Subject: Foldable camera quadcopter for the indoor range

Hello,

We supply flying toys to a large retail chain. It picks its range afresh each year and counts every return against us. For next season it wants a foldable mini quadcopter with a camera, for beginners to fly indoors. Plan for 200,000 a year.

People will carry it in a pocket. Folded, with its propellers on, it must fit a space of 140 x 50 x 30 mm. Open, it may measure 130 x 130 mm over the turning propellers. It folds by hand, and the arms must stay put both open and folded. Ready to fly it may weigh 40 g at most. No wires or screw heads may show from above.

It must hover for 0.08 h, just under five minutes, on one charge. On a full battery, full throttle must lift at least 1.5 times its weight. It should hold its height by itself and send a live 720p picture to a phone over Wi-Fi. Our existing 2.4 GHz handset flies it.

The battery must come out without tools, so that we can sell spares, and must charge outside the craft from the 5 V micro-B USB lead that we already pack.

It will hit walls and furniture. If a propeller is blocked, the motors must stop by themselves. Please leave something for a clip-on propeller guard to hold, as we may add one later. The toy has to pass EN 71, EN 62115 and the European radio rules.

The factory is a general toy maker. It has plastics moulding of several kinds, metal stamping, die casting, turning, die cutting, welding, printing and painting, and an electronics line. Its suppliers cover motors, cells, circuit boards, connectors, fasteners, springs and textiles.

Please send us a proposal that we can show to the chain.

Kind regards

**Design reasoning**

Heights are above the ground under the feet. The nose points to -y.

**What the brief turns into**

1. **Loads.** I aim for 36.5 g without the guard, so each rotor carries 36.5 / 4 = 9.1 g in hover. At the 40 g limit, full throttle must give 60 g, or 15 g a rotor. The arms also take knocks, and each fold must resist its rotor's torque.

**Getting four rotors into a 50 mm wide space**

2. **The arms fold to nose and tail.** A rigid frame stays at least 75 mm wide, even with its propellers turned fore and aft. Folding the arms 90 degrees along the waist, where front and rear pods nearly meet, puts the motors 27.2 mm from the centreline. With the pods' 5.1 mm radius that is 2 x 32.3 = 64.6 mm wide, also too much. So each arm swings 90 degrees inwards, the front pair ahead of the nose and the rear pair behind the tail. The ears, 42.6 mm across, then set the width.

3. **Arm length is 19.5 mm.** The pivots lie at x = ±16.3 and y = ±21.4 mm, and the open arms splay 34 degrees. Folded, the guard lugs of a pair pass with about 0.15 mm between them, so a longer arm would foul its partner. Open, the motors stand about 65 mm apart, which leaves 13.6 mm between 51 mm propellers.

**Lift from a low pod**

4. **51 mm propellers sit directly on the motor shafts.** Ideal hover power rises as the diameter falls: a 40 mm propeller would need 51 / 40 = 1.28 times as much. A gear stage would add a gear pair and a second shaft to every pod.

5. **The motor is a brushed coreless type, 7 mm across, with a 10 mm can.** A 16 mm can on the same feet would raise the top from 26.4 to 32.4 mm, over the 30 mm limit. The price is a motor made to order.
   - Hover needs an estimated 0.45 mN m, against 0.5 rated. At the 40 g limit it needs 0.45 x 40 / 36.5 = 0.49, so the motor has to be tested at that weight. Full throttle needs 0.83, against a peak of 0.93, so it is for short bursts.
   - At 24,500 rpm the back-EMF is 24,500 / 66,000 x 3.7 = 1.4 V. The coil drops 1.7 A x 1.23 ohm = 2.1 V. Together that is 3.5 V, which leaves 0.7 V of a full cell's 4.2 V for sag.
   - The coil loses at least 0.94² x 1.23 = 1.1 W in hover, and 1.1 x (40 / 36.5)² = 1.3 W at the 40 g limit. The can lies close to the pod's bore, and notches in the crown open into the propeller's wash.

**A hinge that holds itself and hides its wires**

6. **The upper shell's posts are the pivots.** Loose steel pins would add four pieces, and the shells would still need screws. Each post is 3.0 mm thick at the cam's top, and the arm turns on it with a 3.1 mm eye. A screw from below pulls the post down onto the lower ear, not onto the arm, so about 0.2 mm of end play remains. Together with the play in the eye, it lets the pod droop by roughly 0.6 mm.

7. **A moulded leaf holds both positions.** Two cam teeth on the arm snap into a leaf of the lower shell.
   - The leaf lifts 3.60 - 3.27 = 0.33 mm, which takes about 2.5 N.
   - Root stress is 2.5 x 5.8 / (3.34 x 1.0² / 6) = 26 MPa.
   - With 42 degree flanks and friction, the hold is about 14 mN m, some 17 times the rotor's full-throttle torque.
   - A knock of about 14 / 19.5 = 0.7 N at the pod, in the folding direction, folds the arm.

8. **The motor leads run inside.** They lie between the arm's two halves, rise through a keyhole beside the post and pass round it in the upper ear.

**A battery that leaves by the tail**

9. **The cell lies lengthwise under the flight board.** It is 31 mm long over its protection board, so it cannot lie across a 26.4 mm waist. It is 7 mm thick and holds 0.30 Ah. A 6 mm cell of 0.26 Ah would give 0.26 x 3.7 / 12 W = 0.080 h with a 2 g guard on, and only if it were emptied, which its protection board prevents. The thicker cell brings the belly down to 1.6 mm above the ground. Full throttle draws 7.2 A, which is 7.2 / 0.30 = 24C from a 30C cell and within the connector's 8 A.

10. **Cell and charger share a welded case.** The USB socket sits in the grip, so a spare charges by itself. A 10 mm wide tongue of the lid catches the inside of the tail wall. About 2.5 N at the grip frees it, and the tray's wall stops it after 1.6 mm. Folded rear arms block the tail, so they must be opened before the battery is drawn.

**Seeing, holding height and switching on**

11. **The camera sits in its own housing, trapped between the shells.** Its video module has a heat sink and stands over vents in the floor.

12. **A barometer senses height.** Open-cell foam, squeezed 0.6 mm, covers its port against the wash and still lets pressure through.

13. **The button sits directly over a switch on the board.** A raised spine covers the opening above the board, keeps the button in and leaves no screw in view.

**Making 200,000 a year**

- Shells, spine, button, camera housing, arms, arm covers and battery case: injection-moulded ABS. It suits thin walls, snaps, self-tapping screws and ultrasonic welding. Walls are about 1.1 mm, and the tall ones have draft. The fold joint needs no slide; the arm cover needs one, for the slot in its foot.
- Nose window: injection-moulded smoked PC, which passes light and bends to snap in.
- Propellers and guard: injection-moulded PP, which bends in a knock. There are two propellers of each hand.
- Foam pads and tapes: die cut.
- Flight and charge boards: two-layer FR-4, 0.8 mm, with placed parts on top. The battery header hangs under the flight board.
- Bought: motors, cell, camera with video module, heat sink, connectors, switch, current shunts and ten 1.4 x 5 mm self-tapping screws.

**Putting it together**

1. Push each motor into its arm from below. Thread its plug through the eye and keyhole, lay the leads, and screw on the cover with its foot.
2. Glue the camera into its housing. Fit tapes, video module, heat sink and housing in the lower shell.
3. Set the four arms on the lower ears. Screw down the flight board and press in five plugs from above.
4. Stick the foam in the upturned spine, lay in the button, snap on the upper shell, then snap in the nose window.
5. Close the shells with four screws from below. Fold every arm to look for pinched leads.
6. Fit cell, charger and jack in the tray, weld on the lid and slide the case in.
7. Press on the propellers, clip on the guard and test hover, video and lamps.

For service, the propellers pull off and four screws open the body.

**Check against the brief**

- Folded, 140 x 50 x 30 mm: met at 126.1 x 42.6 x 26.4 mm, with the propellers turned fore and aft by hand.
- Open, 130 x 130 mm: met at 115.9 x 115.6 mm.
- 40 g: an estimated 36.5 g without the guard. That leaves 3.5 g for the guard; to be weighed.
- Arms stay put: met on paper at about 14 mN m. Play may take that down to 10. Wear is to be tested, and so is creep, as the leaf is under load in both positions.
- No wires or screw heads from above: met. Eight screws enter from below, the board's two lie under the upper shell, and the leads run inside.
- Hover for 0.08 h: 0.30 x 3.7 / 11.7 W = 0.095 h if the cell is emptied. The margin is thin; to be tested. That is without the guard: power rises with weight to the power of 1.5, so 2 g more brings it down to 0.095 / (38.5 / 36.5)^1.5 = 0.088 h. The cell's protection board cuts it off before it is empty, so with the guard on it must give up 0.08 / 0.088 = 91% of its charge by then.
- Lift of 1.5 times the weight: estimated at 1.73 on a full cell; to be tested. It falls to about 1.3 at half charge. Both are without the guard; at the 40 g limit a full cell gives 1.73 x 36.5 / 40 = 1.58. That is close, and the guard stands in the wash, so lift has to be measured with it on. The estimated speeds, 19,400 rpm in hover and 24,500 at full throttle, give less: (24,500 / 19,400)² = 1.59, or 1.45 at 40 g, which misses. Unless the motor proves faster, it needs a quicker winding, or the craft with its guard must stay under 1.59 x 36.5 / 1.5 = 38.7 g.
- Height hold, 720p picture and handset link: provided for; to be tested.
- Battery out without tools, micro-B charging outside the craft: met. At 0.15 A a charge takes at least 0.30 / 0.15 = 2 h.
- Stop when blocked: to be tested. A stalled motor on a full cell draws 4.2 / 1.23 = 3.4 A through a 3 A plug, and cell sag and gyroscope alone may not show it before plug or coil overheats. So each motor has a 0.02 ohm shunt on the flight board. The controller cuts all four when one of them draws, for 0.1 s, 1.3 times the current that belongs to its throttle and the cell's voltage. At full throttle that is 1.3 x 1.7 = 2.2 A. A hard start may trip it too, so level and delay are to be tried with cold and warm coils.
- Guard: each pod has lugs 13 mm across. The guard's fit is to be tested.
- Knocks, EN 71, EN 62115 and radio rules: missed while the propellers are bare; all else is to be tested. The bare propellers and the motor can, estimated at over 70 °C after a flight, are the points to watch. The clip-on guard must come with the toy from the start, and off for the pocket; its weight eats into the hover time and warms the motors further. Its rim round the blades, its grip on the lugs and a weight of about 2 g for the whole craft have to be worked out. Each pod has three ribs where fingers grip it, 1 mm proud of the crown, on the outer side only, as folded partners nearly touch. They stand on the arm's upper half; below it only the guard lugs keep fingers off. Whether that makes the pods cool enough to hold has to be measured against EN 62115, after a flight with the guard on. At the 40 g limit the coil's extra loss would take the can from an estimated 79 to about 90 °C, where ordinary ABS begins to soften. So arms and covers need a heat-resistant grade, or the pods more cooling, before release.

The model below still lacks the guard. I won't release it until that is in.

design.py (build123d, millimetres) builds the pieces and their assembly, and ends with product, the parts list, where each made piece names the folder of its shop programs. Its other words: bodies: what moves as one, the first standing still; joins: how the copies of a body hold; joints: a tree, each at 0 in the pose drawn; after: joints that move first; holds_by: the pair that keeps a setting, or hand, or load; stops: copies that meet at the end of a range; followers: pushed along until they touch; cables: drawn only; order: each copy with the way it comes from, and how far; show: about six seconds of the product at work; comes_out: pulls right out; limbs: a latch, tab or flap that bends as part of its piece; yearly: how many are made in a year; spec: the ratings, loads, sizes and flows of such a product; drives: what moves each axis; balances: it walks, flies, swims or balances. Part 1 of 3:

FILE: design.py
"""Foldable mini camera quadcopter. The nose points to -y and the four feet stand on z = 0."""

import math
from functools import cache

from build123d import *


# ---- Axes
PIVOT_X, PIVOT_Y = 16.3, 21.4
ARM_LENGTH, ARM_ANGLE = 19.5, 34
FOLD = 90  # the front arms meet ahead of the nose, the rear arms behind the tail
CORNERS = {"front left": (-1, -1), "front right": (1, -1), "rear left": (-1, 1), "rear right": (1, 1)}
BLADE_ANGLES = {"front left": -56, "front right": 56, "rear left": 48, "rear right": -48}

# ---- Mouldings in general
WALL, THIN_WALL = 1.1, 1.06
DRAFT, RIB_DRAFT, NOTCH_DRAFT = 2, 0.6, 2.2
PLAY, PEG_PLAY = 0.1, 0.15  # on a loose fit; on the diameter of a locating peg
PEG_D = 1.4

# ---- Screws: self-tapping 1.4 x 5
SCREW_D, SCREW_LENGTH, SCREW_HEAD_D, SCREW_HEAD_HEIGHT = 1.4, 5, 2.7, 1.15
PILOT_D, CLEARANCE_D, COUNTERBORE_D, BOSS_D = 1.1, 1.6, 3.0, 3.0
PILOT_REACH = SCREW_LENGTH + 0.5  # from the head's seat to the floor of the pilot hole

# ---- Shells. Plans are circles (x, y, radius) joined by tangents; a negative radius is hollow.
BELLY, FLOOR, CHIN, EAR_BOTTOM, SEAM, BEVEL, DECK = 1.6, 2.7, 6.1, 7.4, 11, 15.7, 17
EAR_FLOOR, CEILING = EAR_BOTTOM + WALL, DECK - WALL
REVEAL = 0.1  # shadow line between the shells
BEVEL_SLOPE, BEVEL_TOP = 0.9, 18.7
NOSE_Y, TAIL_Y, WAIST = -27.2, 26.7, 13.2
NOSE_BOW, TAIL_BOW, WAIST_BOW = 80, 20, 150
FRONT_EAR, REAR_EAR = (PIVOT_X, -PIVOT_Y, 5), (15.8, 21, 5.45)
BODY_SIDE = [(7.6, -25.92, 1), (10.7, -24.4, -1.3), FRONT_EAR, (17.9, -11.4, -5), (WAIST - WAIST_BOW, 0, WAIST_BOW),
             (15.8, 12.4, -3), REAR_EAR, (9.3, 31, -5.6)]
BELLY_FRONT, BELLY_FRONT_R = -23.6, 2.2
# Belly: y, centre and radius of the round bilge, centre and radius of the cove that carries it into the ears, height at which the cove ends
HULL = [(-25, 5.2, 3.2, 11.9, 3, 7.8), (-20, 6, 3.2, 12.7, 3, 7.8), (-15, 8.6, 3.2, 15.3, 3, 7.8), (-10, 9.9, 3.1, 16.5, 3, 7.8), (-5, 10.2, 3.1, 16.8, 3, 7.8),
        (0, 10.2, 3.1, 16.8, 3, 7.6), (5, 10.1, 3.2, 16.9, 3.1, 7.3), (10, 9.7, 3.4, 17.1, 3.5, 7), (15, 9.2, 3.8, 17.5, 4.2, 6.9), (20, 9.1, 3.9, 17.6, 4.3, 6.9),
        (25, 9.1, 3.9, 17.6, 4.3, 6.9), (30, 9.1, 3.9, 17.6, 4.3, 6.9)]
CHIN_SECTION, CHIN_END = (8.3, 1.7, 12, 2.5, EAR_BOTTOM), -13  # as a row of the belly
CHIN_RIBS, CHIN_RIB_R, CHIN_RIB_END = [(6.8, -23.2, 3.6), (8.2, -21.3, 3.5)], 1.1, -15  # x, y of the round front, height of the underside
# Roof: y, height of the crown, half width and height of the shoulder, half width where it meets the deck
ROOF = [(-28, 17.4, 7.6, 17.25, 10.3), (-21, 18.4, 8.2, 17.9, 11), (-14, 19.2, 9, 18.4, 12.4), (-7, 19.7, 9.4, 18.6, 14),
        (0, 19.9, 9.4, 18.7, 14.5), (7, 19.8, 8.9, 18.7, 14), (14, 19.5, 7.2, 18.7, 12.4), (21, 19, 4.6, 18.7, 10),
        (28, 18.4, 2.6, 18.3, 7.5)]
FAR = 32  # beyond every shell

# ---- Fold joint
POST_D, EYE_D = 3.0, 3.1
DRUM_R = 3.17  # the arm's root is a closed drum
KEYHOLE_ANGLE, KEYHOLE_R, KEYHOLE_WIDTH = 28, 2.8, 1.35  # the plug is threaded through eye and keyhole, and the leads stay in the keyhole, under the ear
POST_END, POST_PILOT_END, SPIGOT_D, SPIGOT_TOP, PIVOT_SCREW_Z = 8.7, 16.6, 4.4, 9.4, 7.7
EAR_FEET, FRONT_LIP_R, REAR_FLOOR_X = {-1: (5.2, 6.4), 1: (8.4, 6)}, 3.55, 14.2  # front and rear: diameter and height of the foot under the ear
# The cam stands on the drum, inside the upper ear; its two teeth snap into the groove of a leaf that rises from the lower ear
CAM_R, CAM_TOP, CAM_KNEE, CAM_SPARE = 3.6, 15, 14.3, 27  # teeth are ramped under the knee; the cam runs on past each by these degrees
DETENT_TIP, DETENT_FLANK, DETENT_RAMP, DETENT_PRELOAD = 0.3, 0.6, 42, 0.12
FINGER_WIDTH, FINGER_FACE, FINGER_ROOT, FINGER_TIP = 3.2, 3.27, 1.0, 0.8  # the leaf tapers in thickness from root to tip

# ---- Hinge caps, moulded on the ears and hollow underneath
CAPS = {-1: (8.6, 6.8, 0.6), 1: (9.4, 7.2, 1.9)}  # front and rear: length, width, shift towards the body
CAP_TOP, CAP_WALL = 18.6, 0.95

# ---- Spine, name pad, button, light windows
SPINE_PLAN = [(4.3, -19.6, 3.9), (-58.5, -6, 68), (0, 24.2, 2.3), (58.5, -6, 68), (-6.8, -14.2, 2.3)]
PAD_PLAN = [(3.8, -18.8, 3.2), (-50.1, -7.5, 58), (4.3, -4.4, 3.6), (3.3, -3.2, 2.9), (-14.5, -11, -16)]
SPINE_SEAT, SPINE_RISE, SPINE_GAP, SPINE_END, SPINE_DRAFT, SPINE_EDGE = 17.7, 0.9, 0.35, 23.7, 8, 0.5
LEDGE, OPENING_END, SPINE_ROOM_END = 1.6, 13.6, 17.5
PAD_RISE, PAD_GROOVE, PAD_GROOVE_DEPTH = 1.35, 0.35, 0.25
# The brow's facet, station by station: x, y and height of the lower edge, which lies just outside the spine's wall, then of the upper edge
BROW_FACET = [((-8, -15.8, 18.4), (-7.2, -14.5, 19.9)), ((-0.3, -21, 18.35), (0.5, -19.7, 19.85))]
# The deep facet on each flank, which runs out in the tail tip: y, x and height of its foot, x and height of its ridge
FLANK_FACET = [(-1, 9.2, 19.4, 8.4, 20.2), (4, 8.35, 18.4, 6.8, 20.1), (9, 7.3, 18, 5, 20.35), (14, 5.95, 18, 3.65, 20.25), (19, 4.1, 18, 2.4, 19.9),
               (24, 2.3, 18.2, 1.35, 19.6)]
SPINE_PEGS, PEG_END = [(5, -20.4), (-6.4, -14.5), (0, 15.3)], SPINE_SEAT - WALL
# Three hooks snap the spine under the ledge: where each meets the wall of the recess, and the angle at which its barb points
SPINE_HOOKS = [(9, 2.3, 7), (-9, 2.3, 173), (-1.6, -20.4, -123.4)]
HOOK_WIDTH, HOOK_THICKNESS, HOOK_END, HOOK_BARB, HOOK_PLAY = 2.4, 0.95, 15.5, 0.35, 0.15
FOAM_SEAT = 18.65  # flat under the spine for the barometer's foam
BUTTON_AT, BUTTON_D, BUTTON_TOP, BUTTON_DISH_D = (-3.7, -9.7), 6.4, 21.6, 7.8
BUTTON_FLANGE_D, BUTTON_FLANGE, BUTTON_FLANGE_TOP = 7.5, 0.9, 18.3
CRADLE_D, CRADLE_HOLE_D, CRADLE_BOTTOM, CRADLE_TOP = 9.6, 5.4, 16.15, 17.1  # ring of the upper shell that keeps the button in
BUTTON_STEM_D, BUTTON_KEY, BUTTON_KEY_REACH = 1.8, 1.2, 4.85
SYMBOL_D, SYMBOL_LINE, SYMBOL_DEPTH, SYMBOL_GAP = 4.8, 0.7, 0.4, 2.0
BUTTON_PLAY, SWITCH_TRAVEL = 0.3, 0.13  # the button rests on the switch, with this play under its collar
NOSE_LIGHT_HALF, NOSE_LIGHT_BACK, NOSE_LIGHT_SILL, NOSE_LIGHT_SUNK = 5.5, -24.75, 15.75, 0.2
# The window's skirt slides down between the nose wall and two ribs; skirt and wall bow until the tongue's barb snaps under the wall
LIGHT_SKIRT_END, LIGHT_TONGUE_HALF, LIGHT_TONGUE_END, LIGHT_BARB = 13.4, 2, 11.9, 0.6
LIGHT_RIB_WIDTH, LIGHT_RIB_DEPTH, LIGHT_RIB_END = 0.95, 1.4, 14
TAIL_NOTCH_HALF, TAIL_NOTCH_Y, TAIL_NOTCH_Z, TAIL_TIP_RAKE = 3.15, 21, 14.7, 18
TAIL_LAMP_AT = (0, 20.3)  # it shines out of the notch, under the spine's tip

# ---- Camera
CAMERA_Z, PLINTH_HALF, PLINTH_BOTTOM, PLINTH_TOP, PLINTH_FRONT, PLINTH_R = 8, 5.7, 3.7, 13.1, -29.8, 1.4
BEZEL_WIDTH, BEZEL_HEIGHT, BEZEL_FRONT, BEZEL_R = 9.1, 7.8, -31.3, 1.5
LENS_RING_D, LENS_DISH_D, LENS_D, LENS_Y = 7.1, 6.3, 3.6, -30.4
CAMERA_SIDE, CAMERA_DEPTH, CAMERA_SEAT, BARREL_D, BARREL_FRONT = 6, 3, -27.4, 5, -29.4  # 6 x 6 module
CAMERA_TAB_HALF, CAMERA_TAB_FRONT, CAMERA_RIB_END = 7.1, -25.7, 9.35

# ---- Arm and pod; x runs from the pivot to the motor
ARM_HALF, ARM_BOTTOM, ARM_TOP, ARM_BEVEL = 3.15, 8.6, 13.8, 0.65
CHANNEL_HALF, CHANNEL_START, HUB_START = 2.1, 2.7, 0.9  # way of the leads along the arm; the eye's hub reaches down into the cover
COLLAR_R, COLLAR_TOP, CROWN_R, CROWN_TOP = 5.1, 14.1, 4.55, 18
CROWN_HOLE_D, CROWN_NOTCH, CROWN_NOTCH_R, CROWN_NOTCH_Z = 4.4, 1.6, 3.0, 16.4
TOUCH_RIBS, TOUCH_RIB_R, TOUCH_RIB_WIDTH, TOUCH_RIB_TOP = (66, 114, 138), 5.7, 0.95, 17.5  # angles from the arm's outer end
LUG_X, LUG_WIDTH, LUG_REACH, LUG_R, LUG_TOP, LUG_BOTTOM = ARM_LENGTH - 1.2, 3.4, 6.5, 0.9, 13.3, 8.7
LUG_CORE_D, LUG_CORE_Y, LUG_CORE_DEPTH = 1.1, 5, 1.3
PRONG_GAP, PRONG_TOP, PRONG_BOTTOM = 3.3, 14.3, 8.3
PRONG_PLAN = [(2.1, 3.4, 1), (5.5, 1.85, 0.6)]  # circles about the motor: the collar flares into each prong's tip
TONGUE_WIDTH, TONGUE_REACH, TONGUE_TOP, TONGUE_BOTTOM = 2.7, 7, 12.7, 9.6
RIB_X, RIB_HALF, RIB_WIDTH = ARM_LENGTH - 4.3, 4.1, 1.3
SLOT_ANGLE, SLOT_WIDTH, SLOT_R, SLOT_HALF = 42, 1.0, 3.2, 1.2
FOOT_PROFILE = [(4.98, 7.9, 1.5), (4.15, 6.2, 0.8), (2.65, 5.9, 0.3), (2.4, 2.3, 0.9), (1.3, 2.2, 0.15), (1.2, 0, 0.4)]
FOOT_BORE, FOOT_ROOM = 3.2, [(1.5, 3.9), (0.8, 3.2)]
FOOT_SLOT_WIDTH, FOOT_SLOT_Z = 1.3, (3.9, 5.3)  # in the sleeve's outer side
ARM_SCREW_X, ARM_SCREW_Z, LUMP_WIDTH, LUMP_BOTTOM = 12.9, 7.55, 4.5, 6.4
ARM_BOSS_D, ARM_BOSS_END, ARM_WEB = 2.95, 8.6, 1.5
BOSS_PASS_D, BOSS_PASS_DEPTH = 4.46, SEAM - ARM_BOTTOM - THIN_WALL  # the channel widens round the boss, for the leads to pass
WELL_HALF, WELL_END, KEEL_BOTTOM = 0.8, 4.4, 6  # way of the leads up from the brush cap, and the wall under it

# ---- Coreless motor 712: a can 7 across and 10 long with its brush cap, whose boss holds the brushes and reaches down into the sleeve
MOTOR_D, MOTOR_LENGTH, MOTOR_TOP, BRUSH_CAP, BRUSH_BOSS_D, BRUSH_BOSS = 7, 10, 17, 0.7, 3, 2
CAP_NOTCH, CAP_NOTCH_R = 1.4, 2.3  # two notches in the brush cap: the leads leave by one, the cover's key enters the other
NECK_D, NECK_HEIGHT, SHAFT_D, SHAFT_TOP = 2.4, 1.2, 0.8, 23.2
MOTOR_GRIP, MOTOR_SEAT, SEAT_RIB = 0.06, 3, 24  # on the diameter of four ribs, their length, and their width in degrees
MOTOR_FLOOR = MOTOR_TOP - MOTOR_LENGTH - PLAY / 2

# ---- Propeller
PROP_D, PROP_PITCH, PROP_Z, PROP_ROOT_SLOPE = 51, 22, 22.5, 0.38
PROP_HUB_D, PROP_HUB_BOTTOM, PROP_DOME_Z, PROP_BORE = 3.6, 18.7, 24.6, 0.75  # the trade's bore for a 0.8 shaft; its floor stops on the shaft's tip
PROP_EYE_D, PROP_EYE_DEPTH = 0.8, 1.2  # hole in the tip of the dome
BLADE_EDGE = 0.4
# Blade: share of the radius, half chord, thickness
BLADE = [(0.03, 1.4, 1.1), (0.14, 2.25, 1.0), (0.27, 3.1, 0.9), (0.4, 3.7, 0.9), (0.53, 4.05, 0.9), (0.66, 4.1, 0.9),
         (0.78, 3.85, 0.85), (0.87, 3.3, 0.85), (0.93, 2.6, 0.8), (0.97, 1.8, 0.75), (0.99, 1.1, 0.65), (1, 0.35, 0.5)]

# ---- Battery: a 702030 pouch cell and its charger in a welded case that slides into the tail
CELL_WIDTH, CELL_LENGTH, CELL_HEIGHT, CELL_REAR = 20, 31, 7, 20.7  # the length is over its protection board
CELL_SEAL, CELL_SEAL_LENGTH, CELL_EDGE = 2.5, 4.5, 1.5
CASE_HALF, CASE_FRONT, CASE_REAR, CASE_BOTTOM, CASE_TOP, TRAY_WALL = 11.2, -11.4, 29.9, FLOOR + PLAY, 12.75, THIN_WALL
CASE_CORNER_Y, CASE_REAR_HALF = 21.8, 5.7  # the case tapers between the folded arms, and stands 3.2 out of the tail as a grip
CASE_FLOOR, LID_Z = CASE_BOTTOM + TRAY_WALL, CASE_TOP - WALL  # 0.8 is free over the cell, for it to swell
CASE_BILGE = 2.2  # the lower edges of case and bay are round, so that the mouth takes the case one way only
PARTITION_Y, PARTITION_TOP, CELL_PAD_SIZE = 21.4, 9.8, (14, 4.5, 1)
LATTICE_X, LATTICE_Y, LATTICE_WIDTH, LATTICE_LENGTH, LATTICE_SILL = 5.8, (-3, 6.5, 16), 5, 6, 8.2
GRIP_RIBS, GRIP_RIB_HALF, GRIP_RIB_WIDTH, GRIP_RIB_HEIGHT = (27.5, 29), 4.2, 0.9, 0.6
LATCH_ROOT, LATCH_HALF, LATCH_SLOT, LATCH_GUARD_END, LATCH_TRAVEL = 14.5, 5, 1, 26.6, 1.6
LATCH_Y, LATCH_BARB, LATCH_RAMP, BARB_HALF = 25.2, 0.8, 1.8, 2.5
CHARGER_Z, CHARGER_FRONT, CHARGER_REAR = 6.4, PARTITION_Y + TRAY_WALL + PLAY, CASE_REAR - TRAY_WALL - 0.15
CHARGER_SIDE = [(8.85, CHARGER_FRONT), (8.85, 22.9), (4.9, CHARGER_REAR)]
CHARGER_POST, CHARGER_WIRE = (7.15, 8.35, CHARGER_FRONT, 23.75), (6.2, 23.9)  # x from and to, y from and to; hole of a lead
CHARGER_KEEPER = [(6.4, 25.25, 0.35), (6.95, 25.25, 0.35), (6.4, 26.05, 0.35)]  # plan of the lid's post at each side of the USB socket
USB_SIZE, USB_MOUTH, USB_SHELL = (7.5, 5, 2.45), CHARGER_REAR + 0.7, 0.3  # USB micro-B: the plug's shell is 6.85 x 1.8
POLE_PITCH, POLE_Z, POLE_TAIL, POLE_LENGTH, POLE_THICKNESS, POLE_HEIGHT = 3.5, 10, 1.0, 2.6, 0.5, 1.5  # two blade contacts
JACK_WIDTH, JACK_DEPTH, JACK_HEIGHT, JACK_FLANGE, JACK_LIP, JACK_LEAD_IN, HEADER_DEPTH = 6.2, 3.4, 3.1, 2, 1, 0.45, 2.6
HEADER_Y = CASE_FRONT - PLAY - HEADER_DEPTH / 2

# ---- Battery bay and vents
BAY_PLAY, LEAD_IN = 0.2, 20  # degrees of every ramp that the case meets
GUIDE_Y, GUIDE_LENGTH, GUIDE_TIP = (-4, 4), 1.6, 0.9
RAIL_X, RAIL_WIDTH, RAIL_SPANS, RAIL_RAMP = 9.85, 0.9, [(-11, 14.4), (20.4, 23)], 0.7  # over the lid; the board's wings pass between the spans
VENT_Y, VENT_LENGTH, VENT_WIDTH = (-6, -3, 0, 3, 6), 12, 1.2
NOSE_VENT_X, NOSE_VENT_LENGTH = (-1.2, 1.2), 7
SCALLOP_D, SCALLOP_DEPTH = 13, 2.6  # a fingertip reaches the battery's grip through the floor

# ---- Flight board and what plugs into it
BOARD_Z, BOARD_THICKNESS = 14, 0.8
BOARD_TOP = BOARD_Z + BOARD_THICKNESS
BOARD_SIDE = [(8.2, -22), (10.8, -19.4), (10.8, -16.2), (11.3, -15.7), (11.3, -12.1), (9.7, -11.3), (9.7, 14.6), (10.3, 15.2), (12.2, 15.2), (12.2, 18.4),
              (10.3, 18.4), (9.7, 19), (9.7, 20.2), (8.4, 21.5)]
BOARD_REST = (11.4, 12.5, 15.2, 16.5)  # posts beside the battery: x from and to, y from and to
BOARD_SCREWS = [(-9.2, -13.6), (9.2, -13.6)]
PIN_PITCH, POLE_HOLE, WIRE_HOLE = 1.2, 1.2, 0.6  # low wire-to-board sockets lie on the board, and their keyed plugs go in from above
SOCKET_BACK, SOCKET_FRONT, SOCKET_HEIGHT, SOCKET_WALL, SOCKET_FLOOR, PLUG_GRIP = 2, 2.5, 1.55, 0.5, 0.3, 0.04
MOTOR_SOCKET_AT, VIDEO_SOCKET_AT = (5, 17.6), (5.8, -7)
SHUNT_AT, SHUNT_SIZE = (1.6, 17.6), (1.25, 2, 0.5)  # one beside each motor's socket
SWITCH_SIZE, PLUNGER_D, PLUNGER_TOP = (3.9, 2.9, 1.5), 1.6, BOARD_TOP + 2
BAROMETER_AT, FOAM_AT, FOAM_SIZE = (3.4, 6.8), (2.8, 6.8), (4, 4, 3.5)  # the foam is squeezed 0.6 on the sensor
VIDEO_AT, VIDEO_SIZE, TAPE_SIZE, TAPE_X = (0, -17.1), (14.4, 10.4, 0.8), (3, 7, 0.8), 4
VIDEO_CHIP_AT, VIDEO_CHIP_SIZE = (-1.9, -1.1), (6, 6, 0.9)
SINK_SIZE, SINK_BASE, SINK_FINS, SINK_FIN = (7, 7, 6), 1, 4, 0.7
AERIAL_AT, FOAM_CORNER = (-5, 9.3), 0.8
MOTOR_LEAD_D, CELL_LEAD_D, LEAD_D = 0.6, 1.1, 0.5  # AWG 28, 22 and 30 in thin FEP


# ---------------------------------------------------------------- sketches
def lean(height, angle=DRAFT):
    return abs(height) * math.tan(math.radians(angle))


def both_sides(side):
    """A plan's right side and its mirror image, anticlockwise."""
    return [*side, *((-x, *rest) for x, *rest in reversed(side))]


BODY_PLAN = [(0, NOSE_Y + NOSE_BOW, NOSE_BOW), *BODY_SIDE, (0, TAIL_Y - TAIL_BOW, TAIL_BOW), *both_sides(BODY_SIDE)[len(BODY_SIDE):]]


def plan(circles, z, inset=0.0, least=0.3):
    """Arcs joined by their tangents, drawn in by inset. A corner that would vanish keeps the least radius and moves inward."""
    def normal(a, b):
        span = Vector(b[0] - a[0], b[1] - a[1])
        along, sine = span.normalized(), (a[2] - b[2]) / span.length
        return along * sine + Vector(along.Y, -along.X) * math.sqrt(1 - sine * sine)

    normals = [normal(a, b) for a, b in zip(circles, [*circles[1:], circles[0]])]
    arcs = []
    for (x, y, radius), before, after in zip(circles, [normals[-1], *normals], normals):
        way = math.copysign(1, radius)
        turn = (way * math.degrees(math.atan2(before.cross(after).Z, before.dot(after)))) % 360
        middle, centre, r = before.rotate(Axis.Z, way * turn / 2), Vector(x, y, z), radius - inset
        if radius > 0 and r < least:
            centre, r = centre - middle * ((least - r) / math.cos(math.radians(turn / 2))), least
        arcs.append([centre + n * r for n in (before, middle, after)])
    edges = []
    for arc, following in zip(arcs, [*arcs[1:], arcs[0]]):
        edges += [Edge.make_three_point_arc(*arc), Edge.make_line(arc[2], following[0])]
    return Face(Wire(edges))


def polygon(points, plane=Plane.XY):
    return plane * Face(Wire.make_polygon([Vector(*p) for p in points]))


def oblong(x0, x1, y0, y1, z, inset=0.0, r=0.0):
    x0, x1, y0, y1 = min(x0, x1), max(x0, x1), min(y0, y1), max(y0, y1)
    if r:
        return plan([(x1 - r, y0 + r, r), (x1 - r, y1 - r, r), (x0 + r, y1 - r, r), (x0 + r, y0 + r, r)], z, inset, 0.1)
    return polygon([(x0 + inset, y0 + inset, z), (x1 - inset, y0 + inset, z), (x1 - inset, y1 - inset, z), (x0 + inset, y1 - inset, z)])


def block(x0, x1, y0, y1, root, tip, draft=RIB_DRAFT, r=0.0):
    """The two ends of a drafted block that narrows from the height root to the height tip."""
    return [oblong(x0, x1, y0, y1, root, 0, r), oblong(x0, x1, y0, y1, tip, lean(tip - root, draft), r)]


def disc(d, z, at=(0, 0)):
    return Face(Wire.make_circle(d / 2, Plane((*at, z))))


def pin(d, root, tip, at=(0, 0), draft=RIB_DRAFT):
    """The two ends of a drafted pin of diameter d at its root."""
    return [disc(d, root, at), disc(d - 2 * lean(tip - root, draft), tip, at)]


def turned(points):
    """Half of a section about z, closed along the axis; points are (radius, height), or (radius, height, rounding)."""
    section = polygon([(0, points[0][1]), *(point[:2] for point in points), (0, points[-1][1])])
    for r, z, rounding in (point for point in points if len(point) > 2):
        section = section.fillet_2d(rounding, [section.vertices().sort_by_distance((r, z, 0))[0]])
    return Plane.XZ * section


def facing(y):
    """The plane at y that looks out of the nose; its y is the height."""
    return Plane.XZ.offset(-y)


def across(points, x):
    """A section (y, z) at x, symmetric about y = 0."""
    return polygon(both_sides(points), Plane.YZ.offset(x))


def plans(circles, levels, inset=0.0):
    """One plan at each level (height, step inward)."""
    return [plan(circles, z, step + inset) for z, step in levels]


def arm_angle(corner):
    sx, sy = CORNERS[corner]
    return sy * (ARM_ANGLE if sx > 0 else 180 - ARM_ANGLE)


def fold_way(corner):
    return math.prod(CORNERS[corner])


def pivot(corner):
    sx, sy = CORNERS[corner]
    return Pos(sx * PIVOT_X, sy * PIVOT_Y) * Rot(0, 0, arm_angle(corner))


PIVOTS = [pivot(corner) for corner in CORNERS]


def arm_window(corner, root, tip):
    """Sections of the room that an arm sweeps. Its two edges follow the arm's side and top bevel, and are the arm's stops."""
    way, ends, knee = fold_way(corner), [], ARM_TOP - ARM_BEVEL
    for z in (root, knee, tip) if tip > knee else (root, tip):
        half = ARM_HALF + 0.02 - lean(z - SEAM, NOTCH_DRAFT) * (-1 if z == root else 1) - max(0, z - knee - PLAY / 2)
        reach = 9 - lean(z - root, 3)
        points = [(0, -half), (reach, -half), (reach, reach), (-half, reach), (-half, 0)]
        ends.append(pivot(corner) * polygon([(x, way * y, z) for x, y in points[::way]]))
    return ends


def cap_outline(end, z, inset=0.0):
    length, width, shift = CAPS[end]
    r, half = width / 2, (length - width) / 2
    return plan([(half - shift, 0, r), (-half - shift, 0, r)], z, inset)


def detent(z, less=0.0):
    """The vee of the detent's tooth and groove, on the side of the pivot away from the arm."""
    tip, base = DETENT_TIP / 2, DETENT_TIP / 2 + lean(DETENT_FLANK, 90 - DETENT_RAMP)
    r = CAM_R - less
    return polygon([(-r, tip, z), (-r, -tip, z), (DETENT_FLANK - r, -base, z), (DETENT_FLANK - r, base, z)])


# ---------------------------------------------------------------- outer bodies
@cache
def roof(rise=0.0):
    """All that lies under the crowned roof, raised by rise."""
    sections = []
    for y, crown, half, shoulder, foot in ROOF:
        def at(x, z):
            return Vector(x, y, z + rise)
        run, slope = (foot - half) / 3, 2 * (crown - shoulder) / half
        blend = [(half, shoulder), (half + run, shoulder - slope * run), (foot - run, DECK), (foot, DECK)]
        sections.append(Wire([
            Edge.make_bezier(at(-half, shoulder), at(0, 2 * crown - shoulder), at(half, shoulder)),
            Edge.make_bezier(*(at(x, z) for x, z in blend)),
            *Wire.make_polygon([at(foot, DECK), at(FAR, DECK), at(FAR, 0), at(-FAR, 0), at(-FAR, DECK), at(-foot, DECK)], close=False).edges(),
            Edge.make_bezier(*(at(-x, z) for x, z in reversed(blend)))]))
    return Solid.make_loft(sections)


@cache
def upper_body(wall=0.0):
    """The outside of the upper shell, or the room inside a wall of that thickness."""
    bevel = BEVEL - 0.4 * wall
    top = lean(bevel - SEAM) + BEVEL_SLOPE * (BEVEL_TOP - BEVEL)
    levels = [(SEAM - 1, -lean(1)) if wall else (SEAM + REVEAL, 0), (bevel, lean(bevel - SEAM)), (BEVEL_TOP - 0.4 * wall, top), (22, top + 0.2)]
    with BuildPart() as body:
        loft(plans(BODY_PLAN, levels, wall), ruled=True)
        add(roof(-wall), mode=Mode.INTERSECT)
        if wall:  # the ledge that carries the spine
            ledge = SPINE_SEAT - wall
            loft(plans(SPINE_PLAN, [(ledge, -0.9 * wall), (21, -0.9 * wall - 0.3)]), ruled=True, mode=Mode.SUBTRACT)
    return body.part


def hull_section(y, keel, bilge_x, bilge_r, cove_x, cove_r, ear, wall):
    """All that lies over the underside at y: a flat keel, a round bilge, and a cove out to the ears."""
    side = [(bilge_x, keel + bilge_r, bilge_r), (cove_x, ear - cove_r, -cove_r), (FAR - 2, ear + 2, 2), (FAR - 2, DECK, 2)]
    return facing(y) * plan(both_sides(side), 0, wall)


@cache
def lower_body(wall=0.0):
    """The outside of the lower shell, or the room inside a wall of that thickness, with the mouth of the battery's bay."""
    r, low = BELLY_FRONT_R, BELLY - 0.3
    front = BELLY_FRONT + r + lean(EAR_BOTTOM - low - r)
    profile = [(front, low + r, r), (FAR, low + r, r), (FAR, FAR, r), (front - lean(FAR - low - r), FAR, r)]
    with BuildPart() as belly:
        loft([hull_section(y, BELLY, *row, wall) for y, *row in HULL])
        extrude(Plane.YZ * plan(profile, 0, wall), amount=FAR + 1, both=True, mode=Mode.INTERSECT)
        extrude(hull_section(CHIN_END, CHIN, *CHIN_SECTION, wall), amount=FAR + CHIN_END)
    with BuildPart() as body:
        loft(plans(BODY_PLAN, [(SEAM + 1, -lean(1)) if wall else (SEAM, 0), (low - 1, lean(SEAM - low + 1))], wall), ruled=True)
        if wall:
            loft(bay_mouth(SEAM + 1, low - 1), ruled=True)
        add(belly.part, mode=Mode.INTERSECT)
    return body.part


@cache
def spine_body(wall=0.0):
    """The spine before its facets are cut, or the room inside a wall of that thickness."""
    root = SPINE_SEAT - wall
    with BuildPart() as body:
        loft(plans(SPINE_PLAN, [(root, -lean(wall, SPINE_DRAFT)), (21.5, lean(21.5 - SPINE_SEAT, SPINE_DRAFT))], SPINE_GAP + wall), ruled=True)
        add(roof(SPINE_RISE - wall), mode=Mode.INTERSECT)
        if not wall:
            chamfer([e for e in body.edges() if e.bounding_box().min.Z > SPINE_SEAT + 0.5 and rim_of(e, body.part)], SPINE_EDGE)
    return body.part


def rim_of(edge, part):
    """Whether the edge lies between a steep side and the top."""
    point = edge @ 0.5
    ups = [f.normal_at(point).Z for f in part.faces() if any(edge.is_same(e) for e in f.edges())]
    return min(ups) < 0.3 < max(ups)


def camera_notch(root, tip):
    more = lean(tip - root, NOTCH_DRAFT)
    half = PLINTH_HALF + PLAY / 2 + more
    return block(-half, half, -FAR + 2, BELLY_FRONT - PLAY / 2 + more, root, tip, NOTCH_DRAFT)


def bay_mouth(root, tip):
    half = CASE_HALF + BAY_PLAY + lean(max(tip, FLOOR + CASE_BILGE) - root, 3)
    return block(-half, half, CASE_CORNER_Y - 1, FAR - 2.5, root, tip, 3)


# ---------------------------------------------------------------- body
def cap_rooms():
    """The hollows under the caps. A rear cap ends so near its post that it is hollow on the inner side only."""
    rooms = []
    for place, (_, end) in zip(PIVOTS, CORNERS.values()):
        with BuildPart() as room:
            loft([cap_outline(end, CEILING - 0.5, CAP_WALL - 0.03), cap_outline(end, CAP_TOP - WALL, CAP_WALL + 0.02)], ruled=True)
            if end > 0:
                split(bisect_by=Plane((-0.3, 0, 0), z_dir=(-1, 0, -lean(1, 1))))
        rooms.append(place * room.part)
    return rooms


def hook_places():
    return [Pos(x, y) * Rot(0, 0, angle) for x, y, angle in SPINE_HOOKS]


def hook_slots():
    half = HOOK_WIDTH / 2 + 0.2
    return [[place * oblong(-LEDGE - 0.5, -0.04, -half, half, z) for z in (PEG_END, SPINE_SEAT + 0.5)] for place in hook_places()]


def make_upper_shell():
    with BuildPart() as post:  # the arm turns on it; its deep pilot hole keeps the cap from sinking
        loft(pin(POST_D + 2 * lean(CAP_TOP - 0.5 - CAM_TOP, RIB_DRAFT), CAP_TOP - 0.5, POST_END), ruled=True)
        chamfer(post.edges().sort_by(Axis.Z)[0], 0.35)
    with BuildPart() as shell:
        add(upper_body())
        for place, (_, end) in zip(PIVOTS, CORNERS.values()):
            loft([place * cap_outline(end, z, inset) for z, inset in ((DECK - 0.5, -0.02), (CAP_TOP - 0.2, 0.05), (CAP_TOP, 0.25))], ruled=True)
        add([upper_body(WALL), *cap_rooms()], mode=Mode.SUBTRACT)
        for corner in CORNERS:
            loft(arm_window(corner, SEAM - 1, ARM_TOP + PLAY), ruled=True, mode=Mode.SUBTRACT)
        loft(camera_notch(SEAM - 1, PLINTH_TOP + PLAY), ruled=True, mode=Mode.SUBTRACT)
        loft(bay_mouth(SEAM - 1, CASE_TOP + BAY_PLAY), ruled=True, mode=Mode.SUBTRACT)
        add(bay_rails())
        # recess of the spine, with an opening over the board
        loft(plans(SPINE_PLAN, [(SPINE_SEAT, 0), (21, -0.15)]), ruled=True, mode=Mode.SUBTRACT)
        add(spine_opening(), mode=Mode.SUBTRACT)
        for at in SPINE_PEGS:
            extrude(disc(PEG_D + 2 * WALL, PEG_END, at), amount=SPINE_SEAT - PEG_END)
        extrude(disc(CRADLE_D, CRADLE_BOTTOM, BUTTON_AT), amount=CRADLE_TOP - CRADLE_BOTTOM)
        extrude(oblong(BUTTON_AT[0] - CRADLE_D / 2, BUTTON_AT[0], SPINE_PEGS[1][1], BUTTON_AT[1], PEG_END), amount=CRADLE_TOP - PEG_END)
        extrude(disc(CRADLE_HOLE_D, CRADLE_BOTTOM, BUTTON_AT), amount=CRADLE_TOP - CRADLE_BOTTOM, mode=Mode.SUBTRACT)
        for at in SPINE_PEGS:
            extrude(disc(PEG_D, PEG_END, at), amount=SPINE_SEAT - PEG_END, mode=Mode.SUBTRACT)
        for side in (-1, 1):
            loft(block(side * (NOSE_LIGHT_HALF - LIGHT_RIB_WIDTH), side * NOSE_LIGHT_HALF, NOSE_LIGHT_BACK, NOSE_LIGHT_BACK + LIGHT_RIB_DEPTH, DECK + 0.1, LIGHT_RIB_END), ruled=True)
        for pocket in [button_pocket(), *light_pockets(), *hook_slots()]:
            loft(pocket, ruled=True, mode=Mode.SUBTRACT)
        with Locations(*PIVOTS):
            add(post.part)
        for place in PIVOTS:
            extrude(place * disc(PILOT_D, POST_END), amount=POST_PILOT_END - POST_END, mode=Mode.SUBTRACT)
        # pads that keep the board down on its rests
        for side in (-1, 1):
            loft(block(side * BOARD_REST[0], side * BOARD_REST[1], *BOARD_REST[2:], CEILING + 0.75, BOARD_TOP + 0.05), ruled=True)
    return shell.part


def bay_rails():
    """Two rails keep the battery off the board, with a ramp at the rear of each span"""
    under, ramp = CASE_TOP + BAY_PLAY, lean(RAIL_RAMP, 90 - LEAD_IN)
    with BuildPart() as rail:
        for front, rear in RAIL_SPANS:
            loft(block(RAIL_X, RAIL_X + RAIL_WIDTH, front, rear, under, BEVEL_TOP, -RIB_DRAFT), ruled=True)
            extrude(polygon([(rear - ramp, under), (rear + 0.1, under), (rear + 0.1, under + RAIL_RAMP)], Plane.YZ), amount=FAR, mode=Mode.SUBTRACT)
        mirror(about=Plane.YZ)
        add(upper_body(WALL * 0.7), mode=Mode.INTERSECT)
    return rail.part


def button_pocket():
    return pin(BUTTON_FLANGE_D + 0.6, CRADLE_TOP, SPINE_SEAT + 1, BUTTON_AT, -1)


def spine_opening():
    with BuildPart() as opening:
        loft(plans(SPINE_PLAN, [(PEG_END, LEDGE + 0.1), (SPINE_SEAT + 1, LEDGE)]), ruled=True)
        split(bisect_by=Plane.XZ.offset(-OPENING_END))
    return opening.part


def light_pockets():
    """The nose window's opening and the way of its skirt; the notch between the tail's horns."""
    nose = NOSE_LIGHT_HALF + 0.05
    return [block(-nose, nose, -FAR + 2, NOSE_LIGHT_BACK + 0.05, NOSE_LIGHT_SILL, 20, -1),
            block(-nose, nose, NOSE_LIGHT_BACK - THIN_WALL - 0.05, NOSE_LIGHT_BACK + 0.05, LIGHT_TONGUE_END, NOSE_LIGHT_SILL, 0),
            block(-TAIL_NOTCH_HALF, TAIL_NOTCH_HALF, TAIL_NOTCH_Y, FAR - 2, TAIL_NOTCH_Z, 20, -1)]


def detent_leaf():
    """It is slack between the arm's two positions; as moulded, its groove is the preload short of the tooth"""
    half, less = FINGER_WIDTH / 2, lean(CAM_TOP - EAR_FLOOR, RIB_DRAFT)
    face = FINGER_FACE - less
    with BuildPart() as leaf:
        loft([oblong(-face - FINGER_ROOT, -face, -half - less, half + less, EAR_FLOOR - 0.3), oblong(-FINGER_FACE - FINGER_TIP, -FINGER_FACE, -half, half, CAM_TOP)], ruled=True)
        loft([detent(CAM_TOP, DETENT_PRELOAD), detent(CAM_KNEE - 0.3, DETENT_PRELOAD + 0.01), detent(CAM_KNEE - 1.5, CAM_R - face)], ruled=True, mode=Mode.SUBTRACT)
    return leaf.part


def chin_ribs():
    """Two solid ribs at each side of the camera."""
    with BuildPart() as ribs:
        for x, y, bottom in CHIN_RIBS:
            with BuildPart() as rib:
                loft(plans([(x, y, CHIN_RIB_R), (x - 1.5, CHIN_RIB_END, CHIN_RIB_R)], [(CHIN + WALL - 0.2, 0), (bottom, lean(CHIN + WALL - bottom))]), ruled=True)
                fillet(rib.faces().sort_by(Axis.Z)[0].edges(), 0.7)
        mirror(about=Plane.YZ)
    return ribs.part


def lower_fittings():
    """What stands inside the lower shell"""
    low = FLOOR - 0.3
    with BuildPart() as fittings:
        x, y = BOARD_SCREWS[1]  # a post of the board; its rib stops the battery
        loft(pin(BOSS_D + 0.6, low, BOARD_Z, (x, y)), ruled=True)
        loft(block(x - 0.65, x + 0.65, y, CASE_FRONT, low, SEAM - 2), ruled=True)
        for y in GUIDE_Y:  # ramped ribs guide the battery
            loft(guide(WAIST - WALL + 0.3, y - GUIDE_LENGTH / 2, y + GUIDE_LENGTH / 2, SEAM), ruled=True)
        loft(guide(BOARD_REST[1], BOARD_REST[2], BOARD_REST[2] + 0.3, BOARD_Z, 0.5), ruled=True)  # the rearmost one carries the board
        loft(block(CAMERA_TAB_HALF - 1.6, CAMERA_RIB_END, BELLY_FRONT - 0.05, BELLY_FRONT + 1.15, CHIN + 0.5, SEAM), ruled=True)
        # the rear ear's floor, and the root of its leaf
        loft(block(REAR_FLOOR_X, FAR, 0, FAR, EAR_FLOOR, low, -DRAFT), ruled=True)
        half, back = FINGER_WIDTH / 2 + 0.2, FINGER_FACE + FINGER_ROOT + 0.1
        loft([pivot("rear right") * end for end in block(-back, 0, -half, half, EAR_FLOOR, low, -RIB_DRAFT)], ruled=True)
        mirror(about=Plane.YZ)
        loft(plans(BODY_PLAN, [(DECK, -lean(DECK - SEAM)), (BELLY, lean(SEAM - BELLY))], WALL / 2), ruled=True, mode=Mode.INTERSECT)
        loft([hull_section(y, BELLY, *row, WALL / 2) for y, *row in HULL], mode=Mode.INTERSECT)
    return fittings.part


def ear_counterbore():
    return pin(COUNTERBORE_D + 0.05, BELLY + 1, PIVOT_SCREW_Z)


def make_lower_shell():
    with BuildPart() as spigot:  # holds the arm until the post enters it, and is open towards the leaf
        extrude(disc(SPIGOT_D, EAR_FLOOR - 0.3), amount=SPIGOT_TOP - EAR_FLOOR + 0.3)
        chamfer(spigot.edges().sort_by(Axis.Z)[-1], 0.2)
        split(bisect_by=Plane.YZ.offset(-SPIGOT_D / 4))
    with BuildPart() as screw_room:
        extrude(disc(POST_D + PLAY, POST_END), amount=1)
        extrude(disc(CLEARANCE_D, PIVOT_SCREW_Z), amount=POST_END - PIVOT_SCREW_Z)
        loft(ear_counterbore(), ruled=True)
    with BuildPart() as shell:
        add([lower_body(), chin_ribs()])
        for place, (_, end) in zip(PIVOTS, CORNERS.values()):
            d, sole = EAR_FEET[end]
            loft([place * face for face in pin(d, EAR_BOTTOM + 0.3, sole, draft=8)], ruled=True)
        add(lower_body(WALL), mode=Mode.SUBTRACT)
        add(lower_fittings())
        for corner in CORNERS:
            loft(arm_window(corner, SEAM + 1, EAR_FLOOR), ruled=True, mode=Mode.SUBTRACT)
        add(front_lip_trims(), mode=Mode.SUBTRACT)
        loft(camera_notch(SEAM + 1, CHIN - PLAY), ruled=True, mode=Mode.SUBTRACT)
        with Locations(*PIVOTS):
            add([spigot.part, detent_leaf()])
            add(screw_room.part, mode=Mode.SUBTRACT)
        # all that follows is inside or underneath
        for at in BOARD_SCREWS:
            extrude(disc(PILOT_D, BOARD_Z, at), amount=BOARD_THICKNESS - PILOT_REACH, mode=Mode.SUBTRACT)
        for side in (-1, 1):
            for y in GUIDE_Y:  # the guides' tips line up the upper shell
                half = GUIDE_LENGTH / 2 - 0.1
                loft(block(side * (CASE_HALF + BAY_PLAY + 0.05), side * (WAIST - WALL - 0.15), y - half, y + half, SEAM, SEAM + GUIDE_TIP, 3), ruled=True)
        for ends in belly_slots() + post_cores():
            loft(ends, ruled=True, mode=Mode.SUBTRACT)
    return shell.part


def guide(back, front, rear, top, ramp=None):
    """The two ends of a rib beside the battery. Behind rear it slopes away by ramp, or right to its back."""
    def section(z):
        face = CASE_HALF + BAY_PLAY - 0.1 + lean(z - FLOOR, RIB_DRAFT)
        less = lean(z - FLOOR, RIB_DRAFT)
        away = ramp or back - face - 0.1
        end = rear + lean(ramp or back - CASE_HALF - BAY_PLAY, 90 - LEAD_IN) - less
        points = [(face, front + less), (back + 0.1 - less, front + less), (back + 0.1 - less, end), (face + away, end), (face, rear)]
        return polygon([(x, y, z) for x, y in points])

    return [section(FLOOR - 0.1), section(top)]


def belly_slots():
    """Vents under the battery and under the video module, and the scallop under the battery's grip."""
    through, half = (FLOOR + 0.1, BELLY - 0.1, -3, 0.5), VENT_WIDTH / 2
    return [*(block(-VENT_LENGTH / 2, VENT_LENGTH / 2, at - half, at + half, *through) for at in VENT_Y),
            *(block(at - half, at + half, VIDEO_AT[1] - NOSE_VENT_LENGTH / 2, VIDEO_AT[1] + NOSE_VENT_LENGTH / 2, *through) for at in NOSE_VENT_X),
            pin(SCALLOP_D, *through[:2], (0, TAIL_Y - SCALLOP_DEPTH + SCALLOP_D / 2), -8)]


def post_cores():
    return [pin(PEG_D, BELLY - 0.5, BOARD_TOP - PILOT_REACH - WALL, at) for at in BOARD_SCREWS]


def front_lip_trims():
    """Under a front arm the lower ear is smaller than the upper one."""
    trims = []
    for corner in ("front left", "front right"):
        with BuildPart() as trim:
            extrude(arm_window(corner, SEAM, EAR_FLOOR)[1], amount=3, dir=(0, 0, -1))
            loft([pivot(corner) * end for end in pin(2 * FRONT_LIP_R + 0.3, ARM_BOTTOM + 1, CHIN - 2, draft=4)], ruled=True, mode=Mode.SUBTRACT)
        trims.append(trim.part)
    return trims


def brow_facet():
    """Sections of what the brow's facet takes off the spine."""
    return [polygon([low, high, (*high[:2], 22), (*low[:2], 22)]) for low, high in BROW_FACET]


def flank_facets(wall=0.0):
    """What the two deep facets take off the spine, or off the room inside a wall of that thickness."""
    sections = []
    for y, foot_x, foot_z, ridge_x, ridge_z in FLANK_FACET:
        up = Vector(ridge_x - foot_x, ridge_z - foot_z).normalized()
        inward = Vector(-up.Y, up.X) * wall
        low, high = Vector(foot_x, foot_z) + inward - up * (1 + wall), Vector(ridge_x, ridge_z) + inward + up * 0.5
        sections.append(polygon([low, high, (high.X, 22), (low.X, 22)], facing(y)))
    with BuildPart() as facets:
        loft(sections)
        mirror(about=Plane.YZ)
    return facets.part


def spine_hook():
    """It hangs from the rim; its barb stands outside the spine's outline, so that the mould needs no slide. The arch of the spine gives as it goes in"""
    face, catch = -SPINE_GAP - 0.05, PEG_END - HOOK_PLAY
    side = [(face, SPINE_SEAT + 0.2), (face, catch), (HOOK_BARB, catch), (HOOK_BARB, catch - 0.3), (face, HOOK_END), (face - HOOK_THICKNESS, HOOK_END),
            (face - HOOK_THICKNESS, SPINE_SEAT + 0.2)]
    with BuildPart() as hook:
        extrude(polygon(side, Plane.XZ), amount=HOOK_WIDTH / 2, both=True)
    return hook.part


def make_spine():
    with BuildPart() as groove:
        loft(plans(PAD_PLAN, [(18, -PAD_GROOVE), (22, -PAD_GROOVE - 0.1)]), ruled=True)
        add(roof(SPINE_RISE - PAD_GROOVE_DEPTH), mode=Mode.SUBTRACT)
    with BuildPart() as pad:
        loft(plans(PAD_PLAN, [(18, -0.1), (22, 0.2)]), ruled=True)
        add(roof(PAD_RISE), mode=Mode.INTERSECT)
    with BuildPart() as spine:
        add(spine_body())
        split(bisect_by=Plane((0, SPINE_END, SPINE_SEAT), z_dir=(0, -1, -lean(1, TAIL_TIP_RAKE))))
        loft(brow_facet(), ruled=True, mode=Mode.SUBTRACT)
        add(flank_facets(), mode=Mode.SUBTRACT)
        add(groove.part, mode=Mode.SUBTRACT)
        add(pad.part)
        add(spine_room(), mode=Mode.SUBTRACT)
        for at in SPINE_PEGS:
            extrude(disc(PEG_D - PEG_PLAY, PEG_END, at), amount=SPINE_SEAT - PEG_END)
        chamfer(spine.edges().group_by(Axis.Z)[0], 0.25)
        with Locations(*hook_places()):
            add(spine_hook())
        add(button_hole(), mode=Mode.SUBTRACT)
    return spine.part

def spine_room():
    """The room under the spine, less the bosses of its pegs, the foam's seat and the button's collar with its keyway."""
    x, y = BUTTON_AT
    with BuildPart() as room:
        add(spine_body(WALL))
        split(bisect_by=Plane((0, SPINE_ROOM_END, SPINE_SEAT), z_dir=(0, -1, -lean(1))))
        add(flank_facets(WALL), mode=Mode.SUBTRACT)
        for at in SPINE_PEGS:
            loft(pin(2.2, SPINE_SEAT, 21, at, -1), ruled=True, mode=Mode.SUBTRACT)
        (u, v), half = FOAM_AT, FOAM_SIZE[0] / 2 + PLAY
        loft(block(u - half, u + half, v - half, v + half, FOAM_SEAT, 21, -DRAFT, FOAM_CORNER), ruled=True, mode=Mode.SUBTRACT)
        loft(pin(BUTTON_DISH_D + 0.8, BUTTON_FLANGE_TOP + BUTTON_PLAY, 21, BUTTON_AT, -1), ruled=True, mode=Mode.SUBTRACT)
        for side in (-1, 1):
            near = x + side * (BUTTON_KEY / 2 + 0.15)
            start = y + BUTTON_FLANGE_D / 2 + 0.15
            loft(block(near, near + side * 0.9, start, start + 1.2, BUTTON_FLANGE_TOP - BUTTON_FLANGE, 21, -RIB_DRAFT), ruled=True, mode=Mode.SUBTRACT)
    return room.part


def button_hole():
    r = BUTTON_D / 2 + 0.2
    with BuildPart() as hole:
        revolve(turned([(r, SPINE_SEAT), (r + 0.03, 19.3), (BUTTON_DISH_D / 2, 19.9), (BUTTON_DISH_D / 2 + 0.1, 22)]), Axis.Z)
    return Pos(*BUTTON_AT) * hole.part


def make_button():
    r, under = BUTTON_D / 2, BUTTON_FLANGE_TOP - BUTTON_FLANGE
    with BuildPart() as button:
        revolve(turned([(BUTTON_FLANGE_D / 2, under), (BUTTON_FLANGE_D / 2 - 0.02, BUTTON_FLANGE_TOP), (r + 0.04, BUTTON_FLANGE_TOP),
                        (r, BUTTON_TOP - 0.2), (r - 0.2, BUTTON_TOP)]), Axis.Z)
        extrude(oblong(-BUTTON_KEY / 2, BUTTON_KEY / 2, r, BUTTON_KEY_REACH, under), amount=BUTTON_FLANGE_TOP - under)
        loft(pin(BUTTON_D - 1.8, under, BUTTON_TOP - 1.2, draft=1), ruled=True, mode=Mode.SUBTRACT)
        loft(pin(BUTTON_STEM_D, BUTTON_TOP - 1, PLUNGER_TOP), ruled=True)
        with BuildSketch(Plane.XY.offset(BUTTON_TOP)):  # the broken ring and its bar, sunk
            Circle(SYMBOL_D / 2)
            Circle(SYMBOL_D / 2 - SYMBOL_LINE, mode=Mode.SUBTRACT)
            Rectangle(SYMBOL_GAP, SYMBOL_D, align=(Align.CENTER, Align.MIN), mode=Mode.SUBTRACT)
            Rectangle(SYMBOL_LINE, SYMBOL_D / 2 + 0.2, align=(Align.CENTER, Align.MIN))
        extrude(amount=-SYMBOL_DEPTH, mode=Mode.SUBTRACT)
    return button.part


def make_nose_light():
    toe = NOSE_Y + lean(BEVEL - SEAM) + NOSE_LIGHT_SUNK
    crest = ROOF[0][1] + 0.15
    inner, catch = NOSE_LIGHT_BACK - THIN_WALL, PLINTH_TOP + PLAY - HOOK_PLAY
    with BuildPart() as light:
        extrude(polygon([(toe, NOSE_LIGHT_SILL), (inner, NOSE_LIGHT_SILL), (inner, LIGHT_SKIRT_END + 0.3), (inner + 0.2, LIGHT_SKIRT_END), (NOSE_LIGHT_BACK, LIGHT_SKIRT_END),
                         (NOSE_LIGHT_BACK, crest), (NOSE_LIGHT_BACK - 0.55, crest), (toe, NOSE_LIGHT_SILL + 0.25)], Plane.YZ), amount=NOSE_LIGHT_HALF, both=True)
        extrude(polygon([(inner, NOSE_LIGHT_SILL), (inner, catch), (inner - LIGHT_BARB, catch), (inner - LIGHT_BARB, catch - 0.25), (inner + 0.1, LIGHT_TONGUE_END),
                         (NOSE_LIGHT_BACK, LIGHT_TONGUE_END), (NOSE_LIGHT_BACK, NOSE_LIGHT_SILL)], Plane.YZ), amount=LIGHT_TONGUE_HALF, both=True)
    return light.part


def make_camera_housing():
    back = BELLY_FRONT - PLAY

    def plinth(y, top, inset):
        return facing(y) * oblong(-PLINTH_HALF, PLINTH_HALF, PLINTH_BOTTOM, top, 0, inset, PLINTH_R)

    def bezel(y, inset):
        return facing(y) * oblong(-BEZEL_WIDTH / 2, BEZEL_WIDTH / 2, CAMERA_Z - BEZEL_HEIGHT / 2, CAMERA_Z + BEZEL_HEIGHT / 2, 0, inset, BEZEL_R)

    with BuildPart() as housing:
        loft([plinth(back, PLINTH_TOP, 0), plinth(NOSE_Y, PLINTH_TOP, 0.05), plinth(PLINTH_FRONT + 0.3, PLINTH_TOP - 0.6, 0.1),
              plinth(PLINTH_FRONT, PLINTH_TOP - 0.75, 0.25)], ruled=True)
        loft([bezel(PLINTH_FRONT, 0), bezel(BEZEL_FRONT + 0.2, 0.03), bezel(BEZEL_FRONT, 0.2)], ruled=True)
        # tabs behind the nose wall, and the module's pocket
        loft([facing(0) * end for end in block(-CAMERA_TAB_HALF, CAMERA_TAB_HALF, CHIN + WALL, SEAM - 0.5, -back, -CAMERA_TAB_FRONT)], ruled=True)
        add(camera_room(), mode=Mode.SUBTRACT)
        revolve(polygon([(0, LENS_Y), (LENS_D / 2 + 0.05, LENS_Y), (LENS_DISH_D / 2, BEZEL_FRONT + 0.15), (LENS_DISH_D / 2 + 0.1, BEZEL_FRONT + 0.15),
                         (LENS_DISH_D / 2 + 0.15, BEZEL_FRONT + 0.3), (LENS_RING_D / 2, BEZEL_FRONT + 0.3), (LENS_RING_D / 2 + 0.05, BEZEL_FRONT), (0, BEZEL_FRONT)],
                        Plane.XY.offset(CAMERA_Z)), Axis((0, 0, CAMERA_Z), (0, 1, 0)), mode=Mode.SUBTRACT)
    return housing.part


def camera_room():
    half, back = CAMERA_SIDE / 2 + PLAY, -BELLY_FRONT
    with BuildPart() as room:
        loft([facing(0) * end for end in block(-half, half, CAMERA_Z - half, CAMERA_Z + half, back, -CAMERA_SEAT)], ruled=True)
        loft([facing(0) * end for end in block(1.2 - PLINTH_HALF, PLINTH_HALF - 1.2, CAMERA_Z - 2, CAMERA_Z + 2, back, -PLINTH_FRONT - 1.2)], ruled=True)
        loft([facing(0) * end for end in block(-2.4, 2.4, CAMERA_Z, PLINTH_TOP - 1.2, back, -CAMERA_SEAT - 0.3)], ruled=True)
        barb = THIN_WALL + LIGHT_BARB + 2 * PLAY - NOSE_LIGHT_BACK  # the top is open for the nose window's tongue
        loft([facing(0) * end for end in block(-2.35, 2.35, CAMERA_Z, PLINTH_TOP + 1, back, barb, 3)], ruled=True)
        extrude(facing(CAMERA_SEAT) * disc(BARREL_D + 2 * PLAY, 0, (0, CAMERA_Z)), amount=CAMERA_SEAT - BARREL_FRONT + PLAY)
        extrude(facing(BARREL_FRONT) * disc(LENS_D + PLAY, 0, (0, CAMERA_Z)), amount=BARREL_FRONT - LENS_Y)
    return room.part


# ---------------------------------------------------------------- arms
POD, ARM_SCREW = (ARM_LENGTH, 0), (ARM_SCREW_X, 0)


def pod_fitting(ends):
    """A lug of the pod, from the seam to its bevelled end."""
    with BuildPart() as fitting:
        loft(ends, ruled=True)
        chamfer(fitting.faces().sort_by(Axis.Z)[-1 if ends[1].center().Z > SEAM else 0].edges(), 0.35)
    return fitting.part


def pod_fittings(lug, prong, rib):
    """Guard lugs, prongs and ribs of one half of the pod, from the seam to those heights."""
    prongs = [*((ARM_LENGTH + x, -y, r) for x, y, r in PRONG_PLAN), *((ARM_LENGTH + x, y, r) for x, y, r in reversed(PRONG_PLAN))]
    return [pod_fitting(block(LUG_X - LUG_WIDTH / 2, LUG_X + LUG_WIDTH / 2, -LUG_REACH, LUG_REACH, SEAM, lug, DRAFT, LUG_R)),
            pod_fitting(plans(prongs, [(SEAM, 0), (prong, lean(prong - SEAM))])),
            pod_fitting(block(RIB_X - RIB_WIDTH / 2, RIB_X + RIB_WIDTH / 2, -RIB_HALF, RIB_HALF, SEAM, rib, DRAFT, 0.5))]


def pod_slots(way):
    """The two slots that cross the pod's seam, and the cores of its lugs, on the side way of the seam."""
    ends = block(SLOT_R, LUG_REACH, -SLOT_WIDTH / 2, SLOT_WIDTH / 2, SEAM, SEAM + way * SLOT_HALF, 3)
    return [*([Pos(*POD) * Rot(0, 0, side * SLOT_ANGLE) * end for end in ends] for side in (-1, 1)),
            *(pin(LUG_CORE_D, SEAM, SEAM + way * LUG_CORE_DEPTH, (LUG_X, side * LUG_CORE_Y), DRAFT) for side in (-1, 1))]


def crown_notches():
    ends = block(CROWN_NOTCH_R, COLLAR_R, -CROWN_NOTCH / 2, CROWN_NOTCH / 2, CROWN_NOTCH_Z, CROWN_TOP + 0.1, -3)
    return [[Pos(*POD) * Rot(0, 0, angle) * end for end in ends] for angle in range(0, 360, 90)]


def touch_ribs(hand):
    """They keep fingers off the warm crown, on the side away from the folded partner."""
    ends = block(CROWN_R - 0.5, TOUCH_RIB_R, -TOUCH_RIB_WIDTH / 2, TOUCH_RIB_WIDTH / 2, SEAM, TOUCH_RIB_TOP)
    return [[Pos(*POD) * Rot(0, 0, -hand * angle) * end for end in ends] for angle in TOUCH_RIBS]


def channel(way, start):
    """The section of the wire channel in the upper (1) or lower (-1) half of an arm, where it starts."""
    far = ARM_TOP - THIN_WALL if way > 0 else ARM_BOTTOM + THIN_WALL
    half = CHANNEL_HALF
    return across([(half, SEAM), (half - 0.06, far - way * 0.25), (half - 0.31, far)], start)


def boss_pass(way):
    """The two ends of the room round the screw's boss, on the side way of the seam."""
    return pin(BOSS_PASS_D, SEAM, SEAM + way * BOSS_PASS_DEPTH, ARM_SCREW, NOTCH_DRAFT)


def arm_room():
    """What the mould's core forms. The can lies close to the bore, to pass its heat on, and four ribs grip it."""
    r = MOTOR_D / 2
    seat, start, axis = r - MOTOR_GRIP / 2, MOTOR_TOP - MOTOR_SEAT, Axis((*POD, 0), (0, 0, 1))
    rib = polygon([(seat, MOTOR_TOP), (seat, start), (r + 0.1, start - 0.6), (r + 0.1, MOTOR_TOP)], Plane.XZ)
    with BuildPart() as bore:
        revolve(Pos(*POD) * turned([(r + 0.3, SEAM), (r + 0.085, SEAM + 0.3), (r + 0.035, MOTOR_TOP)]), axis)
        for angle in range(45, 360, 90):
            revolve(Pos(*POD) * Rot(0, 0, angle - SEAT_RIB / 2) * rib, axis, SEAT_RIB, mode=Mode.SUBTRACT)
    with BuildPart() as room:
        extrude(channel(1, CHANNEL_START), amount=ARM_LENGTH - CHANNEL_START, dir=(1, 0, 0))
        add(bore.part)
        for ends in [*pod_slots(1), boss_pass(1)]:
            loft(ends, ruled=True)
    return room.part


def tooth_places(hand):
    """One tooth holds the arm open, the other folded."""
    return [Rot(0, 0, 0), Rot(0, 0, -hand * FOLD)]
